We need a small double-acting air cylinder for the machine builders who already buy our valves and fittings. They'd put it in clamps, stoppers and little pushers, often several in a row. 5 mm of stroke; up to 1 mm more does no harm, less does. At 0.5 MPa it should push with at least 45 N and move 2 kg either way, also straight up. The load runs on its own guide. With nothing on it, the rod should reach 500 mm/s. Supply is filtered air at 0.1 to 1.0 MPa, proof pressure is 1.5 MPa, and the shops are at 0 to 60 °C.

Keep it within 28 x 28 mm and 36 mm long with the rod in, and under 40 g. It bolts to brackets that exist: four holes on a 16.3 mm square around the rod's line, with M3 bolts and 6 mm washers right through, or M5 screws from either end. Both hoses leave on one side, through our M5 fittings (studs 3 to 4 mm long, 0.5 mm gasket). Tools go on the rod with an M3 screw. Customers slide in one or two of the usual 4 mm magnetic position switches to see both ends of the stroke, and can't always reach the same side.

We'll build it on our own lines, about 10,000 a year. Longer strokes will follow, so as many pieces as possible should carry over. People must be able to open it with hand tools and change the seals, and to read the type once it's bolted down with the hoses on.

## Design

**Bore first, because the bolt pattern limits it**

The push settles the bore. At 0.5 MPa a 10 mm piston gives 0.5 × 78.5 mm² = 39 N, short of 45. A 12 mm piston gives 0.5 × 113.1 = 56.5 N, and I estimate seal friction at some 3 N. With a 6 mm rod the return side has 84.8 mm², so it pulls 42.4 N. Lifting 2 kg takes 19.6 N, under half of that.

A 16 mm bore would add force, but the bolt pattern stops it. The hole centres lie 11.5 mm from the axis. A counterbore for a 6 mm washer needs 6.5 mm, so it reaches in to 8.3 mm. A cover seat 1 mm wider than a 16 mm bore has a radius of 8.5 and would cut into it. With 12 mm, the seat is 13, and even its ring groove (13.6) leaves 1.5 mm of metal. So 12 it is.

The other loads follow. At 1.0 MPa the push is 113 N. At 1.5 MPa it is 170 N, and the pull is 127 N.

**One block instead of a tube and two ends**

A round barrel with two end caps has an easily honed through bore. But it needs a second cap, O-ring and retainer, and separate carriers for the bolts and switches. I estimate 2 mm more length, which would still fit, but it's another leak path and more pieces on every unit. I prefer one block with a blind bore, which is barrel, port block, mounting frame and switch rail together. The price is that the bore has to be finished from one end.

The block is extruded in 6063-T6. The switch grooves are undercut, 4.4 mm wide behind a 3.6 mm mouth, and milling three of them in 10,000 blocks a year makes no sense when a die gives them for nothing. Longer strokes are the same profile, sawn longer. The section adds up to its own size: 6 mm of bore radius, 1.7 of wall and 4.8 of groove make 12.5, so the block is 25 mm square.

There are three grooves, on both sides and underneath, with the ports on top. That answers the question of reach. It also lets two switches overlap lengthwise: their sensing points are only 5 mm apart, less than a switch body, so each gets its own groove.

**Where the 32 mm go**

From the front face: 1 mm of retaining lip, 1 of snap ring, 0.3 of float, 6.7 of rod cover, 5 of stroke, 5 of magnet support, 5 of piston and 3 of rear wall. That's 27, and the rod stands out by 5.

The cover could be screwed in, but that takes thread length beyond the O-ring's, and a lock against loosening. A snap ring needs pliers only, which also serves the seal change. At proof pressure the piston presses the cover on it with 170 N, over 11.4 mm² of shoulder: 15 MPa. The ring's lugs must pass the rod. Closed to 12.8 mm, lugs 3.1 high leave 6.4 − 3.1 − 3 = 0.3 mm; the 3.6 allowed by DIN 472 would jam. So I order small lugs.

The 0.3 float lets the ring drop into its groove. Air or piston pushes the cover out against the ring, so the real stroke is nominally 5.3 mm.

**The moving group**

The rod is 304 stainless, hard chromed, with a female M3 thread and 5 mm flats that stay outside the body. Behind its shoulder a 4 mm stub carries an aluminium support, a bonded ferrite ring magnet and the piston. A nut behind the piston would cost length and might work loose. Instead the stub's end is drilled to 3 mm, and its thin lip is flared into the piston's countersink, 0.2 mm below the rear face. At proof the pull is 127 N over 5.3 mm² of lip, or 24 MPa. Anaerobic sealant closes the gap along the stub. The flare can't be undone, but the seals come off without touching it.

Flaring takes about 1.3 kN by estimate, too much for a bonded magnet. The support's spigot is therefore 3.2 mm long for a 3 mm magnet, and the force passes through metal. The magnet, 11.5 across, runs 1.95 mm below the groove floors.

The rod runs in the cover's hard-anodised bore, over about 3 mm. The second bearing is the piston's two lands, greased, hard coat on hard coat. That's enough for loads with their own guide, and for nothing more.

**Air in, with little metal under the ports**

A stud of 4 mm with its gasket enters 3.5 mm, so I need 3.5 of full thread. The tap's lead and the room under it bring the hole to 5.9 mm deep, and leave 0.6 mm over the bore. Taken as a clamped disc 4.2 mm across, that floor sees 0.75 × 1.5 × (2.1/0.6)² = 14 MPa at proof. The front port can't go further forward: its floor starts where the seat's cone has just ended, and over the 13 mm seat only 0.1 mm would remain.

Each port feeds the bore through a 0.8 mm hole, 1.5 behind its middle. At the rear, this puts air in at 23.5 mm depth while the port stays 5 mm from the end face. Stop bosses 1 mm long on support and piston keep a ring of air open to the holes at both ends. A notch 1 mm wide and 0.5 deep crosses the face of the support's boss, so that air also gets inside it while it lies on the cover. Its two ends pass 1 mm² together, twice the area of the 0.8 mm hole. It runs under the rod's shoulder too, where the 9.2 mm² left carry the 1.3 kN of flaring at about 140 MPa, against a yield of some 240 for 6061-T6. The piston seal's groove travels between about 15 and 22 mm depth, so in service the seal crosses neither hole.

**Making and assembling it**

The body is sawn, drilled and tapped on the mill, then faced and fine bored on the lathe, and hard anodised. Cover, support and piston are turned from 6061-T6 bar, the support's notch is milled, and the rod is turned, milled, ground and plated. Apart from the rod, body length and label, nothing depends on stroke. Seals, magnet and snap ring are bought. The seals are nitrile, which suits 0 to 60 °C.

Support, magnet and piston go on the stub, which is then flared, and the piston seal is stretched on. This group slides into the greased bore, where a 30 degree cone closes the seal. The cover follows with its lip seal and O-ring. Then come the snap ring, a leak test and the label, which wraps a corner so that it reads from the port side or from beside. There are no cables inside. For new seals, vent the air, take out the ring and draw everything out by the rod.

**Check against the brief**

- Stroke 5 to 6 mm: met at the nominal 5.3, not shown over the tolerances: an estimated 5.0 to 5.5 leaves nothing to spare at the lower end. The chain of lengths has to be added up before release, and the cover shortened if it gives less than 5. Whoever needs an exact end position fits an outside stop.
- 45 N at 0.5 MPa: met once the piston is off its stop, 56.5 N less some 3 N of friction. On the stop, a boss that sealed perfectly would leave 66 mm² and 33 N at first, which starts 2 kg upward but isn't 45. Whether 45 N is needed there is to be asked of the buyer; the boss would then need a notch and a narrower face.
- 2 kg either way: met on force, along the stroke and from the outer stop. If a plain stop boss sealed perfectly, 39 mm² would give 19.6 N at first, no more than the weight, and with some 3 N of friction on top the load would stay down. That's why the support's stop boss has a notch across its face: even if the rest of the face seals, air reaches 66 mm² and pulls with 33 N from the start, against 22.6 N of weight and friction. The friction is an estimate, so lifting from the outer stop is still to be tested. There are no bumpers. At 500 mm/s, 2 kg would bring 0.25 J to a metal stop, so it must be throttled to about 50 mm/s (2.5 mJ) or meet an outside stop.
- 500 mm/s bare: to be tested. A 0.8 mm hole passes roughly 80 cm³/s of compressed air, and 80 cm³/s over 113 mm² allows 700 mm/s.
- 0.1 MPa start: to be tested. With the rod out, if the stop boss sealed perfectly, 39 mm² would give 3.9 N against some 3 N of friction. With the notch it is 6.6 N.
- 1.0 MPa working, 1.5 MPa proof: the proof stresses above reach 24 MPa, against yields of about 170 for 6063-T6 and 205 for 304; tightness to be tested.
- 0 to 60 °C: suitable seals, to be tested.
- 28 x 28 x 36 mm: met, 25.1 x 25.1 x 32 over the label.
- Under 40 g: met by calculation, with 25.8 for the body, 6.7 moving and 1.9 for the rest, 34.4 g.
- Bolt pattern, M5 fittings, M3 screw, hoses on one side: met, with 4.3 mm holes on 16.3, 6.5 counterbores and 7 mm of M5 thread at both ends, both ports on top, and 6 mm of M3 in the rod.
- Switches: they fit on three sides. Clean switching 5 mm apart is to be tested, also with a neighbour's magnet alongside.
- Carry-over, opening by hand: met, as only rod, body and label change with the stroke, and pliers open it.
- Readable type: the label is in sight from two sides and is to carry the type on both, in letters 2 mm high; the narrower strip, down the side, has 3.1 mm for them. The print isn't in the model yet. Reading it with the hoses on is still to be tested.
- 10,000 a year on our lines: the processes suit it; not costed.

Two limits go in the data sheet: nothing holds the rod when the air is off except seal friction, and nothing stops it from turning.

design.py (build123d, millimetres) builds the pieces and their assembly, and ends with product, the parts list, where each made piece names the folder of its shop programs. Its other words: bodies: what moves as one, the first standing still; joins: how the copies of a body hold; joints: a tree, each at 0 in the pose drawn; flexible: thin and springy; stops: copies that meet at the end of a range; order: each copy with the way it comes from, and how far; show: about six seconds of the product at work; stands: false if it is held, hung or bolted down; mounted: what a wall, door or bench holds; set: formed after fitting; yearly: how many are made in a year; spec: the ratings, loads, sizes and flows of such a product; drives: what moves each axis; tools: tool points with their payload.

FILE: design.py
"""Compact double-acting air cylinder with a magnet piston: bore 12, stroke 5.

Each piece is built about its own Z axis, with +Z the way in which the rod runs out.
"""

from math import pi, radians, sqrt, tan

from build123d import *


BORE = 12
STROKE = 5
LEAD_ANGLE = 30  # of the lead-ins in the body, in the rod seal's gland and at both ends of the rod
LEAD_SLOPE = tan(radians(LEAD_ANGLE))
LEAD_IN = 0.3
EDGE_BREAK = 0.15
TAP_LEAD = 1.5  # pitches that a bottoming tap runs past the full thread; threads are drawn to its tip
TAP_ROOM = 1.5  # pitches of core hole under its tip

# Body: the extruded section
SIDE = 25
LENGTH = 27
CORNER_R = 16.3  # about the axis
EDGE_R = 0.5
SLOT_ANGLES = (0, 180, 270)  # right, left and underneath
SLOT_W = 4.4  # takes 4 mm slide-in position switches
SLOT_DEPTH = 4.8
SLOT_MOUTH = 3.6
SLOT_LIP = 0.7
SLOT_LIP_R = 0.3

# Body: bore and cover seat
REAR_WALL = 3
BORE_DEPTH = LENGTH - REAR_WALL
BORE_CORNER_R = 0.4
SEAT_D = 13
SEAT_DEPTH = 5  # its cone ends ahead of the front port's floor
SEAT_CONE_L = (SEAT_D - BORE) / 2 / LEAD_SLOPE  # stops the cover and leads the piston seal in
RING_LIP = 1
RING_GROOVE_D = 13.6  # DIN 472 for a bore of 13
RING_GROOVE_W = 1.1

# Body: mounting holes, for M3 bolts with 6 mm washers right through, or M5 screws from either end
M5_PITCH = 0.8
MOUNT_PITCH = 16.3
MOUNT_HOLE_D = 4.3
MOUNT_THREAD = 5  # M5 x 0.8
MOUNT_THREAD_L = 7
MOUNT_TAP_L = MOUNT_THREAD_L + TAP_LEAD * M5_PITCH
COUNTERBORE_D = 6.5
COUNTERBORE_SINK_D = 6.9
COUNTERBORE_DEPTH = 4.5  # at both ends

# Body: ports for M5 x 0.8 air fittings
PORT_THREAD = 5
PORT_THREAD_L = 3.5  # full thread: an M5 fitting's stud of 3 to 4 goes in 2.5 to 3.5, and its 0.5 gasket seals on the face
PORT_TAP_L = PORT_THREAD_L + TAP_LEAD * M5_PITCH
PORT_CORE_D = 4.2
PORT_DEPTH = PORT_TAP_L + TAP_ROOM * M5_PITCH
PORT_SINK_D = 5.8
FRONT_PORT_IN = 8  # from the front face
REAR_PORT_IN = 5  # from the rear face
PORTS_AT = (FRONT_PORT_IN, LENGTH - REAR_PORT_IN)
PASSAGE_D = 0.8
PASSAGE_OFFSET = 1.5  # behind each port's middle

# Snap ring, 13 x 1 with small lugs, as it sits in its groove
RING_T = 1
RING_BACK_W = 1.8
RING_ECCENTRIC = 0.4
RING_LUG_H = 3.1  # at most: closed to 12.8 by the pliers, the ring clears the rod by 0.3, which DIN 472's 3.6 lugs would not
RING_LUG_R = 1.5  # blends each lug into the ring
RING_EYE_ANGLE = 30  # the upper eye
RING_EYE_D = 3
RING_EYE_AT = (RING_GROOVE_D + RING_EYE_D) / 2 - RING_LUG_H
RING_HOLE_D = 1.5
RING_TURN = 20  # where its gap points

# Rod
ROD_SIZE = 6
ROD_D = ROD_SIZE - 0.05  # 6 e8 once plated
ROD_OUT = 5
ROD_TIP_L = 1
ROD_FLATS = 5  # for a 5 mm spanner
ROD_FLAT_L = 3.5
ROD_TURN = 10
ROD_THREAD = 3  # M3 x 0.5
M3_PITCH = 0.5
ROD_THREAD_L = 6
ROD_TAP_L = ROD_THREAD_L + TAP_LEAD * M3_PITCH
ROD_CORE_D = 2.5
ROD_CORE_L = 8
ROD_SINK_D = 3.2
DRILL_POINT = 140
STUB_SIZE = 4
STUB_D = STUB_SIZE - 0.03  # slides into the piston; anaerobic sealant fills the gap, so that no air passes along it
STUB_LEAD_L = 0.3  # before flaring
HOLLOW_D = 3  # leaves a thin lip at the stub's end, which a 90 degree punch flares with about 1.3 kN
HOLLOW_L = 0.8  # ahead of the flare's root
FLARE_D = 5
FLARE_WALL = 0.4

# Rod cover
COVER_FLOAT = 0.3  # room for the snap ring to go in; the air takes it up, which adds to the stroke
COVER_AT = RING_LIP + RING_T + COVER_FLOAT
COVER_END = 9  # from the front face
COVER_L = COVER_END - COVER_AT
COVER_D = SEAT_D - 0.1  # 0.05 of play with both anodised
COVER_NOSE_D = BORE - 0.1  # pilots in the bore with the same play
COVER_FLANGE_L = SEAT_DEPTH - COVER_AT + (SEAT_D - COVER_D) / 2 / LEAD_SLOPE  # the cone behind it lies on the seat's
COVER_NOSE_AT = COVER_FLANGE_L + (COVER_D - COVER_NOSE_D) / 2 / LEAD_SLOPE
GUIDE_D = ROD_SIZE + 0.03  # 6 H8 once anodised
ROD_GLAND_D = 9
ROD_GLAND_W = 2.65
GLAND_LIP_D = 8  # the gland is half open to the pressure side: the seal is pushed in heel first, and springs out behind this lip
GLAND_LIP_L = 0.8
ROD_GLAND_AT = COVER_L - GLAND_LIP_L - ROD_GLAND_W  # the guide's length
ORING_GLAND_AT = 0.8
ORING_GLAND_D = 11.4
ORING_GLAND_W = 1.5

# Magnet, support and piston
MAGNET_D = 11.5
MAGNET_BORE = 7
MAGNET_T = 3
BOSS_L = 1  # the stop bosses leave a ring of air open to each passage
SUPPORT_BOSS_D = 10  # meets the cover round the mouth of the gland
NOTCH_W = 1  # across the support's boss: lets air inside it while it lies on the cover
NOTCH_DEPTH = 0.5
PISTON_BOSS_D = 8
SUPPORT_AT = COVER_END + STROKE
SUPPORT_D = MAGNET_D  # clear of the bore, so that air passes it
SUPPORT_L = 5
SUPPORT_BORE = 4.1
SPIGOT_D = MAGNET_BORE - 0.15
SPIGOT_L = MAGNET_T + 0.2  # the flaring load passes by the magnet
PISTON_AT = SUPPORT_AT + SUPPORT_L
PISTON_D = BORE - 0.12  # 11.9 once hard anodised; it runs greased on the bore's hard coat
PISTON_L = BORE_DEPTH - PISTON_AT
PISTON_GLAND_AT = 1.1
PISTON_GLAND_D = 8
PISTON_GLAND_W = 1.85
PISTON_SINK_D = 6
ROD_SHANK_L = ROD_OUT + SUPPORT_AT
FLARE_AT = ROD_OUT + BORE_DEPTH - (PISTON_SINK_D - STUB_D) / 2  # its root, from the rod's tip
HOLLOW_AT = FLARE_AT - HOLLOW_L

# Seals, at their free sizes, so they reach into what they press on.
ORING_BORE = 11
ORING_CORD = 1
ROD_SEAL_H = 2.2
ROD_SEAL_HEEL = 1.3
ROD_SEAL_BACK = 1
ROD_SEAL_LIP = 0.5
ROD_SEAL_SPREAD = 0.15  # of each lip beyond the gland
PISTON_SEAL_W = 1.5
PISTON_SEAL_SQUEEZE = 0.15  # at bore and gland each
PISTON_SEAL_WAIST_R = 0.3

# Label: film over the right upper corner, without its print
LABEL_T = 0.1
LABEL_L = 22
LABEL_TOP_FROM = 5  # beside the centre line
LABEL_SIDE_TO = 7.2  # above the axis
LABEL_R = 1.5
LABEL_BEND_AT = CORNER_R * sqrt(2) - SIDE / 2  # the film lies on the corner's arc, and is drawn on its tangent

UP_TO_AXIS = (Align.CENTER, Align.CENTER, Align.MAX)  # a solid that runs toward -Z from its place
FROM_CORNER = (Align.MIN, Align.MAX)  # a rectangle of a half section: outward and toward -Z


def body_section():
    """The extruded section: a square with its corners cut back, and three switch grooves."""
    centre = SIDE / 2 - SLOT_DEPTH + SLOT_W / 2
    neck = SIDE / 2 - SLOT_LIP
    undercut = (SLOT_W - SLOT_MOUTH) / 2
    with BuildSketch() as slot:
        with BuildLine():
            Polyline((centre, SLOT_W / 2), (neck - undercut, SLOT_W / 2), (neck, SLOT_MOUTH / 2), (SIDE, SLOT_MOUTH / 2), (SIDE, 0))
            mirror(about=Plane.XZ)
            CenterArc((centre, 0), SLOT_W / 2, 90, 180)
        make_face()
    with BuildSketch() as section:
        Rectangle(SIDE, SIDE)
        Circle(CORNER_R, mode=Mode.INTERSECT)
        fillet(section.vertices(), EDGE_R)
        for angle in SLOT_ANGLES:
            add(slot.sketch, rotation=angle, mode=Mode.SUBTRACT)
        lips = [v for v in section.vertices() if min(abs(v.X), abs(v.Y)) < SLOT_W / 2 + 0.01 and max(abs(v.X), abs(v.Y)) > centre + 0.01]
        fillet(lips, SLOT_LIP_R)
    return section.sketch


def make_body():
    """Barrel, port block, mounting frame and switch rail in one. Origin: middle of the front face; ports on +Y."""
    rear = Plane((0, 0, -LENGTH), z_dir=(0, 0, -1))
    top = Plane((0, SIDE / 2, 0), x_dir=(1, 0, 0), z_dir=(0, 1, 0))  # its y runs from the front face to the rear
    with BuildPart() as body:
        extrude(body_section(), amount=-LENGTH)
        # Cover seat, with lead-ins for the seals at the mouth and behind the ring groove, and the blind bore
        Hole(SEAT_D / 2, SEAT_DEPTH)
        with Locations((0, 0, 0), (0, 0, -RING_LIP - RING_GROOVE_W)):
            Cone(SEAT_D / 2, SEAT_D / 2 + LEAD_IN * LEAD_SLOPE, LEAD_IN, align=UP_TO_AXIS, mode=Mode.SUBTRACT)
        with Locations((0, 0, -SEAT_DEPTH)):
            Cone(BORE / 2, SEAT_D / 2, SEAT_CONE_L, align=UP_TO_AXIS, mode=Mode.SUBTRACT)
        Hole(BORE / 2, BORE_DEPTH)
        fillet(body.edges(Select.LAST).sort_by(Axis.Z)[0], BORE_CORNER_R)
        with Locations((0, 0, -RING_LIP)):
            Cylinder(RING_GROOVE_D / 2, RING_GROOVE_W, align=UP_TO_AXIS, mode=Mode.SUBTRACT)
        # Mounting holes, counterbored and tapped from both ends
        with GridLocations(MOUNT_PITCH, MOUNT_PITCH, 2, 2):
            Hole(MOUNT_HOLE_D / 2)
        with Locations(Plane.XY, rear), GridLocations(MOUNT_PITCH, MOUNT_PITCH, 2, 2):
            CounterBoreHole(MOUNT_THREAD / 2, COUNTERBORE_D / 2, COUNTERBORE_DEPTH, COUNTERBORE_DEPTH + MOUNT_TAP_L)
            CounterSinkHole(COUNTERBORE_D / 2, COUNTERBORE_SINK_D / 2, COUNTERBORE_DEPTH, 90)
        # Ports, and the air passages in their floors
        with Locations(top), Locations(*[(0, at) for at in PORTS_AT]):
            CounterSinkHole(PORT_THREAD / 2, PORT_SINK_D / 2, PORT_TAP_L, 90)
            Hole(PORT_CORE_D / 2, PORT_DEPTH)
            with Locations((0, PASSAGE_OFFSET)):
                Hole(PASSAGE_D / 2, SIDE / 2)
    return body.part


def make_rod_cover():
    """Guides the rod and carries the rod seal and the O-ring. Origin: middle of the outer face."""
    with BuildPart() as cover:
        with BuildSketch(Plane.XZ) as half:
            Polygon(
                (GUIDE_D / 2, 0), (GUIDE_D / 2, -ROD_GLAND_AT), (GLAND_LIP_D / 2, -ROD_GLAND_AT),
                (GLAND_LIP_D / 2, LEAD_IN - COVER_L), (GLAND_LIP_D / 2 + LEAD_IN * LEAD_SLOPE, -COVER_L),
                (COVER_NOSE_D / 2, -COVER_L), (COVER_NOSE_D / 2, -COVER_NOSE_AT), (COVER_D / 2, -COVER_FLANGE_L), (COVER_D / 2, 0),
                align=None,
            )
            chamfer(half.vertices().group_by(Axis.X)[0], EDGE_BREAK)
            chamfer(half.vertices().group_by(Axis.Y)[-1].sort_by(Axis.X)[-1], EDGE_BREAK)
            chamfer(half.vertices().group_by(Axis.Y)[0].sort_by(Axis.X)[-1], LEAD_IN)
            with Locations((0, -ROD_GLAND_AT)):
                Rectangle(ROD_GLAND_D / 2, ROD_GLAND_W, align=FROM_CORNER, mode=Mode.SUBTRACT)
            with Locations((ORING_GLAND_D / 2, -ORING_GLAND_AT)):
                Rectangle(COVER_D / 2, ORING_GLAND_W, align=FROM_CORNER, mode=Mode.SUBTRACT)
        revolve(axis=Axis.Z)
    return cover.part


def flare_section():
    """Half section of the stub's lip as it lies in the piston's countersink."""
    rim = FLARE_WALL / sqrt(2)
    edge = FLARE_AT + (FLARE_D - STUB_D) / 2
    throat = edge + 2 * rim - (FLARE_D - HOLLOW_D) / 2
    with BuildSketch(Plane.XZ) as section:
        Polygon((HOLLOW_D / 2, -FLARE_AT), (HOLLOW_D / 2, -throat), (FLARE_D / 2 - rim, -edge - rim), (FLARE_D / 2, -edge), (STUB_D / 2, -FLARE_AT), align=None)
    return section.sketch


def rod_blank_length():
    """The rod's length before flaring: the straight, chamfered lip holds the metal of the flare."""
    section, lead = flare_section().face(), STUB_LEAD_L * LEAD_SLOPE
    flare = 2 * pi * section.center().X * section.area
    chamfered_off = pi * (STUB_D / 2 - lead / 3) * lead * STUB_LEAD_L
    return FLARE_AT + (flare + chamfered_off) / (pi * (STUB_D**2 - HOLLOW_D**2) / 4)


def make_piston_rod(flared=True):
    """Rod with a female thread, spanner flats and the hollow-ended stub that takes the piston. Origin: middle of the tip."""
    point = 1 / tan(radians(DRILL_POINT / 2))
    with BuildPart() as rod:
        Cylinder(ROD_D / 2, ROD_SHANK_L, align=UP_TO_AXIS)
        chamfer(rod.edges().sort_by(Axis.Z)[-1], ROD_TIP_L, ROD_TIP_L * LEAD_SLOPE, reference=rod.faces().filter_by(GeomType.CYLINDER)[0])
        if flared:
            Cylinder(STUB_D / 2, FLARE_AT, align=UP_TO_AXIS)
            revolve(flare_section(), axis=Axis.Z)
        else:
            Cylinder(STUB_D / 2, rod_blank_length(), align=UP_TO_AXIS)
            chamfer(rod.edges().sort_by(Axis.Z)[0], STUB_LEAD_L * LEAD_SLOPE, STUB_LEAD_L, reference=rod.faces().sort_by(Axis.Z)[0])
        # The hollow in the stub's end, with the drill's point
        with Locations((0, 0, -HOLLOW_AT)):
            Cylinder(HOLLOW_D / 2, STUB_SIZE, align=UP_TO_AXIS, mode=Mode.SUBTRACT)
            Cone(HOLLOW_D / 2, 0, HOLLOW_D / 2 * point, align=(Align.CENTER, Align.CENTER, Align.MIN), mode=Mode.SUBTRACT)
        # Thread, and its core hole with the drill's point
        CounterSinkHole(ROD_THREAD / 2, ROD_SINK_D / 2, ROD_TAP_L, 90)
        Hole(ROD_CORE_D / 2, ROD_CORE_L)
        with Locations((0, 0, -ROD_CORE_L)):
            Cone(0, ROD_CORE_D / 2, ROD_CORE_D / 2 * point, align=UP_TO_AXIS, mode=Mode.SUBTRACT)
        # Spanner flats
        with BuildSketch():
            with PolarLocations(ROD_FLATS / 2, 2):
                Rectangle(ROD_SIZE, ROD_SIZE, align=(Align.MIN, Align.CENTER))
        extrude(amount=-ROD_FLAT_L, mode=Mode.SUBTRACT)
    return rod.part


def make_magnet_support():
    """Notched stop boss, flange and the magnet's spigot. Origin: middle of the face on the rod's shoulder."""
    with BuildPart() as support:
        with BuildSketch(Plane.XZ) as half:
            with Locations((SUPPORT_BORE / 2, 0)):
                Rectangle((SPIGOT_D - SUPPORT_BORE) / 2, SUPPORT_L, align=FROM_CORNER)
                Rectangle((SUPPORT_BOSS_D - SUPPORT_BORE) / 2, BOSS_L, align=FROM_CORNER)
            with Locations((SUPPORT_BORE / 2, -BOSS_L)):
                Rectangle((SUPPORT_D - SUPPORT_BORE) / 2, SUPPORT_L - SPIGOT_L - BOSS_L, align=FROM_CORNER)
            chamfer(half.vertices().group_by(Axis.X)[-1], EDGE_BREAK)
            chamfer(half.vertices().group_by(Axis.Y)[0].sort_by(Axis.X)[-1], LEAD_IN)
            chamfer(half.vertices().group_by(Axis.Y)[-1].sort_by(Axis.X)[-1], EDGE_BREAK)
            chamfer(half.vertices().group_by(Axis.Y)[-1].sort_by(Axis.X)[0], LEAD_IN)
        revolve(axis=Axis.Z)
        Box(SUPPORT_D, NOTCH_W, NOTCH_DEPTH, align=UP_TO_AXIS, mode=Mode.SUBTRACT)
    return support.part


def make_piston():
    """Two lands, the seal's gland, a stop boss and the countersink for the rod's flare. Origin: middle of the front face."""
    with BuildPart() as piston:
        with BuildSketch(Plane.XZ) as half:
            with Locations((STUB_SIZE / 2, 0)):
                Rectangle((PISTON_D - STUB_SIZE) / 2, PISTON_L - BOSS_L, align=FROM_CORNER)
                Rectangle((PISTON_BOSS_D - STUB_SIZE) / 2, PISTON_L, align=FROM_CORNER)
            chamfer(half.vertices().group_by(Axis.X)[-1], LEAD_IN)
            chamfer(half.vertices().group_by(Axis.Y)[0].sort_by(Axis.X)[-1], EDGE_BREAK)
            chamfer(half.vertices().group_by(Axis.Y)[0].sort_by(Axis.X)[0], (PISTON_SINK_D - STUB_SIZE) / 2)
            chamfer(half.vertices().group_by(Axis.Y)[-1].sort_by(Axis.X)[0], LEAD_IN)
            with Locations((PISTON_GLAND_D / 2, -PISTON_GLAND_AT)):
                Rectangle(PISTON_D / 2, PISTON_GLAND_W, align=FROM_CORNER, mode=Mode.SUBTRACT)
        revolve(axis=Axis.Z)
    return piston.part


def make_ring_magnet():
    """Magnetised along its axis. Origin: middle of the front face."""
    with BuildPart() as magnet:
        Cylinder(MAGNET_D / 2, MAGNET_T, align=UP_TO_AXIS)
        Hole(MAGNET_BORE / 2)
        chamfer(magnet.edges().filter_by(GeomType.CIRCLE), EDGE_BREAK)
    return magnet.part


def make_piston_seal():
    """Seals both ways; the waist on each flank holds grease. Origin: its middle."""
    middle = (BORE + PISTON_GLAND_D) / 4
    height = (BORE - PISTON_GLAND_D) / 2 + 2 * PISTON_SEAL_SQUEEZE
    waist_at = PISTON_SEAL_W / 2 + PISTON_SEAL_WAIST_R / 2
    with BuildPart() as seal:
        with BuildSketch(Plane.XZ):
            with Locations((middle, 0)):
                SlotOverall(height, PISTON_SEAL_W)
            with Locations((middle, waist_at), (middle, -waist_at)):
                Circle(PISTON_SEAL_WAIST_R, mode=Mode.SUBTRACT)
        revolve(axis=Axis.Z)
    return seal.part


def make_rod_seal():
    """Lip ring, its two lips toward the pressure. Origin: middle of the heel's face."""
    middle = (ROD_GLAND_D + ROD_SIZE) / 4
    spread = (ROD_GLAND_D - ROD_SIZE) / 4 + ROD_SEAL_SPREAD
    lip = [(ROD_SEAL_HEEL / 2, 0), (ROD_SEAL_HEEL / 2, -ROD_SEAL_BACK), (spread, ROD_SEAL_LIP / 2 - ROD_SEAL_H), (spread - ROD_SEAL_LIP / 2, -ROD_SEAL_H), (spread - ROD_SEAL_LIP, -ROD_SEAL_H)]
    with BuildPart() as seal:
        with BuildSketch(Plane.XZ):
            Polygon(*[(middle - r, z) for r, z in lip], (middle, -ROD_SEAL_BACK), *[(middle + r, z) for r, z in reversed(lip)], align=None)
        revolve(axis=Axis.Z)
    return seal.part


def make_cover_oring():
    with BuildPart() as ring:
        Torus((ORING_BORE + ORING_CORD) / 2, ORING_CORD / 2)
    return ring.part


def make_snap_ring():
    """Tapered ring with two plier eyes, its gap toward +X. Origin: middle of the outer face."""
    outer = RING_GROOVE_D / 2
    gap = SEAT_D * tan(radians(RING_EYE_ANGLE))
    eyes = PolarLocations(RING_EYE_AT, 2, -RING_EYE_ANGLE, 2 * RING_EYE_ANGLE, endpoint=True).locations
    with BuildPart() as ring:
        with BuildSketch() as outline:
            Circle(outer)
            with Locations((RING_ECCENTRIC, 0)):
                Circle(outer - RING_BACK_W + RING_ECCENTRIC, mode=Mode.SUBTRACT)
            Polygon((0, 0), (SEAT_D, -gap), (SEAT_D, gap), align=None, mode=Mode.SUBTRACT)
            with Locations(eyes):
                Circle(RING_EYE_D / 2)
            inside = outline.edges().sort_by(SortBy.LENGTH)[-2]
            fillet(inside.vertices(), RING_LUG_R)
            with Locations(eyes):
                SlotCenterPoint((RING_EYE_D, 0), (0, 0), RING_EYE_D)
                Circle(RING_HOLE_D / 2, mode=Mode.SUBTRACT)
            Circle(outer, mode=Mode.INTERSECT)
        extrude(amount=-RING_T)
    return ring.part


def make_label():
    """Self-adhesive film: along the port face, across the corner and down the side. Origin: on the body's axis, level with its middle."""
    face = SIDE / 2
    with BuildPart() as label:
        with BuildSketch():
            with BuildLine():
                FilletPolyline((LABEL_TOP_FROM, face), (LABEL_BEND_AT, face), (face, LABEL_BEND_AT), (face, LABEL_SIDE_TO), radius=EDGE_R)
                offset(amount=LABEL_T, side=Side.LEFT)
            make_face()
        extrude(amount=LABEL_L / 2, both=True)
        ends = label.edges().filter_by(Axis.Y).group_by(Axis.X)[0] + label.edges().filter_by(Axis.X).group_by(Axis.Y)[0]
        fillet(ends, LABEL_R)
    return label.part


def on_axis(depth, turn=0):
    """A place on the cylinder's axis, so deep behind the front face, with the piece's +Z toward -y."""
    return Location((0, depth, SIDE / 2), (90, 0, turn))


if __name__ == "__main__":
    assembly = Compound(children=[
        on_axis(0) * make_body(),  # Body-1
        on_axis(LENGTH / 2) * make_label(),  # Label-1
        on_axis(RING_LIP, RING_TURN) * make_snap_ring(),  # Snap ring-1
        on_axis(COVER_AT) * make_rod_cover(),  # Rod cover-1
        on_axis(COVER_AT + ROD_GLAND_AT) * make_rod_seal(),  # Rod seal-1
        on_axis(COVER_AT + ORING_GLAND_AT + ORING_GLAND_W / 2) * make_cover_oring(),  # Cover O-ring-1
        on_axis(-ROD_OUT, ROD_TURN) * make_piston_rod(),  # Piston rod-1
        on_axis(SUPPORT_AT) * make_magnet_support(),  # Magnet support-1
        on_axis(PISTON_AT - SPIGOT_L) * make_ring_magnet(),  # Ring magnet-1
        on_axis(PISTON_AT) * make_piston(),  # Piston-1
        on_axis(PISTON_AT + PISTON_GLAND_AT + PISTON_GLAND_W / 2) * make_piston_seal(),  # Piston seal-1
    ])

FRONT, REAR = [0, -1, 0], [0, 1, 0]
ROD_TIP = [0, -ROD_OUT, SIDE / 2]
RATED_BAR, TOP_BAR, PROOF_BAR = 5, 10, 15
PUSH, PEAK_PUSH = (round(bar / 10 * pi * BORE**2 / 4, 1) for bar in (RATED_BAR, TOP_BAR))  # newtons

product = {
    "name": "Compact double-acting air cylinder, 12 x 5, with magnet piston",
    "yearly": 10000,
    "pieces": {
        "Body": {"folder": "body", "material": "aluminium 6063-T6", "finish": "aluminium"},
        "Rod cover": {"folder": "rod_cover", "material": "aluminium 6061-T6", "finish": "dark grey anodised"},
        "Piston rod": {"folder": "piston_rod", "material": "stainless steel 304", "finish": "chrome", "set": True},
        "Magnet support": {"folder": "magnet_support", "material": "aluminium 6061-T6", "finish": "aluminium"},
        "Piston": {"folder": "piston", "material": "aluminium 6061-T6", "finish": "aluminium"},
        "Label": {"folder": "label", "material": "PET", "finish": "#c9c6c8 plastic", "flexible": True},
        "Ring magnet": {"bought": "ring magnet 11.5 x 7 x 3, plastic-bonded ferrite, axial", "material": "ferrite", "finish": "dark grey plastic", "grams": 0.7},
        "Piston seal": {"bought": "double-acting pneumatic piston seal 12 x 8 x 1.5, NBR 70", "material": "rubber NBR", "finish": "black rubber", "grams": 0.1},
        "Rod seal": {"bought": "pneumatic rod lip seal 6 x 9 x 2.2, NBR 70", "material": "rubber NBR", "finish": "black rubber", "grams": 0.08},
        "Cover O-ring": {"bought": "ORING 11x1", "material": "rubber NBR", "finish": "black rubber"},
        "Snap ring": {"bought": f"small-lug internal circlip 13 x 1, lugs {RING_LUG_H} high at most, phosphated", "material": "spring steel", "finish": "blackened steel", "grams": 0.45, "flexible": True},
    },
    "bodies": {
        "barrel": ["Body-1", "Label-1", "Snap ring-1", "Rod cover-1", "Rod seal-1", "Cover O-ring-1"],
        "piston seal": ["Piston seal-1"],
        "rod": ["Piston rod-1", "Magnet support-1", "Ring magnet-1", "Piston-1"],
    },
    "joins": [
        ["Piston rod-1", "Piston-1", "glue"],  # the anaerobic sealant; the flare carries the load
        ["Piston rod-1", "Piston-1", "stake"],
        ["Snap ring-1", "Body-1", "snap"],
        ["Label-1", "Body-1", "glue"],
    ],
    # Rod, piston and piston seal slide as one, and nothing keys them against turning. The cover's float makes the stroke 5.0 to 5.5.
    "joints": [
        {"name": "stroke", "type": "slide", "on": "barrel", "moves": "piston seal", "at": ROD_TIP, "axis": FRONT, "range": [0, STROKE]},
        {"name": "spin", "type": "hinge", "on": "piston seal", "moves": "rod", "at": ROD_TIP, "axis": FRONT},
    ],
    "stops": [
        {"joint": "stroke", "at": 0, "between": ["Piston-1", "Body-1"]},
        {"joint": "stroke", "at": STROKE, "between": ["Magnet support-1", "Rod cover-1"]},
    ],
    # Supply: filtered air at 0.1 to 1.0 MPa from an outside 5/2 valve; the rear port pushes, the front port pulls.
    # Rated is the push at 0.5 MPa and peak the push at 1.0 MPa; the pull is three quarters of each
    # There are no cables or boards: position switches are sold apart and sense the magnet from the grooves.
    "drives": [{"joint": "stroke", "by": ["Body-1", "Piston seal-1"], "rated": PUSH, "peak": PEAK_PUSH, "speed": 500, "brake": False}],
    # The payload acts along the rod or runs on a guide of its own. There are no bumpers, so it is throttled
    # to 50 mm/s or meets an outside stop; the drive's speed is that of the bare rod
    "tools": [{"on": "Piston rod-1", "at": ROD_TIP, "payload_kg": 2}],
    # In use the machine's own screws hold it by the corner holes.
    "stands": False,
    "mounted": ["Body-1"],
    "spec": {
        "size": [SIDE, LENGTH + ROD_OUT, SIDE],
        "grams": 34,
        "mates": [["Body-1", "M5"], ["Body-1", f"holes {MOUNT_PITCH}"], ["Piston rod-1", "M3"]],
        "work": [{"drive": "stroke", "by": "fluid", "out": "stroke", "travel": STROKE, "newtons": 0.8 * PUSH, "rated": PUSH}],
        "loads": [{"in": "Body-1", "bar": PROOF_BAR}, {"on": "Piston rod-1", "newtons": PEAK_PUSH, "way": REAR, "at": ROD_TIP}],
        "flows": [
            {"of": "air", "bar": TOP_BAR, "in": [0, PORTS_AT[0], SIDE - 1], "out": [0, SUPPORT_AT - STROKE / 2, (SIDE - BORE) / 2 + 1], "bore": PASSAGE_D},
            {"of": "air", "bar": TOP_BAR, "in": [0, PORTS_AT[1], SIDE - 1], "out": [0, BORE_DEPTH - BOSS_L / 2, (SIDE - BORE) / 2 + 1], "bore": PASSAGE_D},
        ],
    },
    # The stub is wetted with sealant, and flared as soon as the piston is on. A mandrel pushes the rod seal straight in past the gland's lip.
    "order": [
        {"put": ["Body-1"]},
        {"group": "piston and rod", "steps": [
            {"put": ["Piston rod-1"]},
            {"put": ["Magnet support-1"], "from": REAR, "travel": 12},
            {"put": ["Ring magnet-1"], "from": REAR, "travel": 10},
            {"put": ["Piston-1"], "from": REAR, "travel": 7},
            {"put": ["Piston seal-1"], "from": REAR, "travel": 6},
        ]},
        {"put": ["@piston and rod"], "from": FRONT, "travel": 26},
        {"group": "cover and seals", "steps": [
            {"put": ["Rod cover-1"]},
            {"put": ["Rod seal-1"], "from": REAR, "travel": 5},
            {"put": ["Cover O-ring-1"], "from": REAR, "travel": 7},
        ]},
        {"put": ["@cover and seals"], "from": FRONT, "travel": 16},
        {"put": ["Snap ring-1"], "from": FRONT, "travel": 9},
        {"put": ["Label-1"], "from": [1, 0, 1], "travel": 10},
    ],
    "show": [
        {"move": {"stroke": STROKE}, "seconds": 0.8},
        {"move": {"stroke": 0}, "seconds": 0.8},
        {"move": {"stroke": STROKE}, "seconds": 0.8},
        {"move": {"spin": 180}, "seconds": 1.2},
        {"move": {"stroke": 0}, "seconds": 0.8},
        {"move": {"stroke": STROKE}, "seconds": 0.8},
        {"move": {"stroke": 0}, "seconds": 0.8},
    ],
}
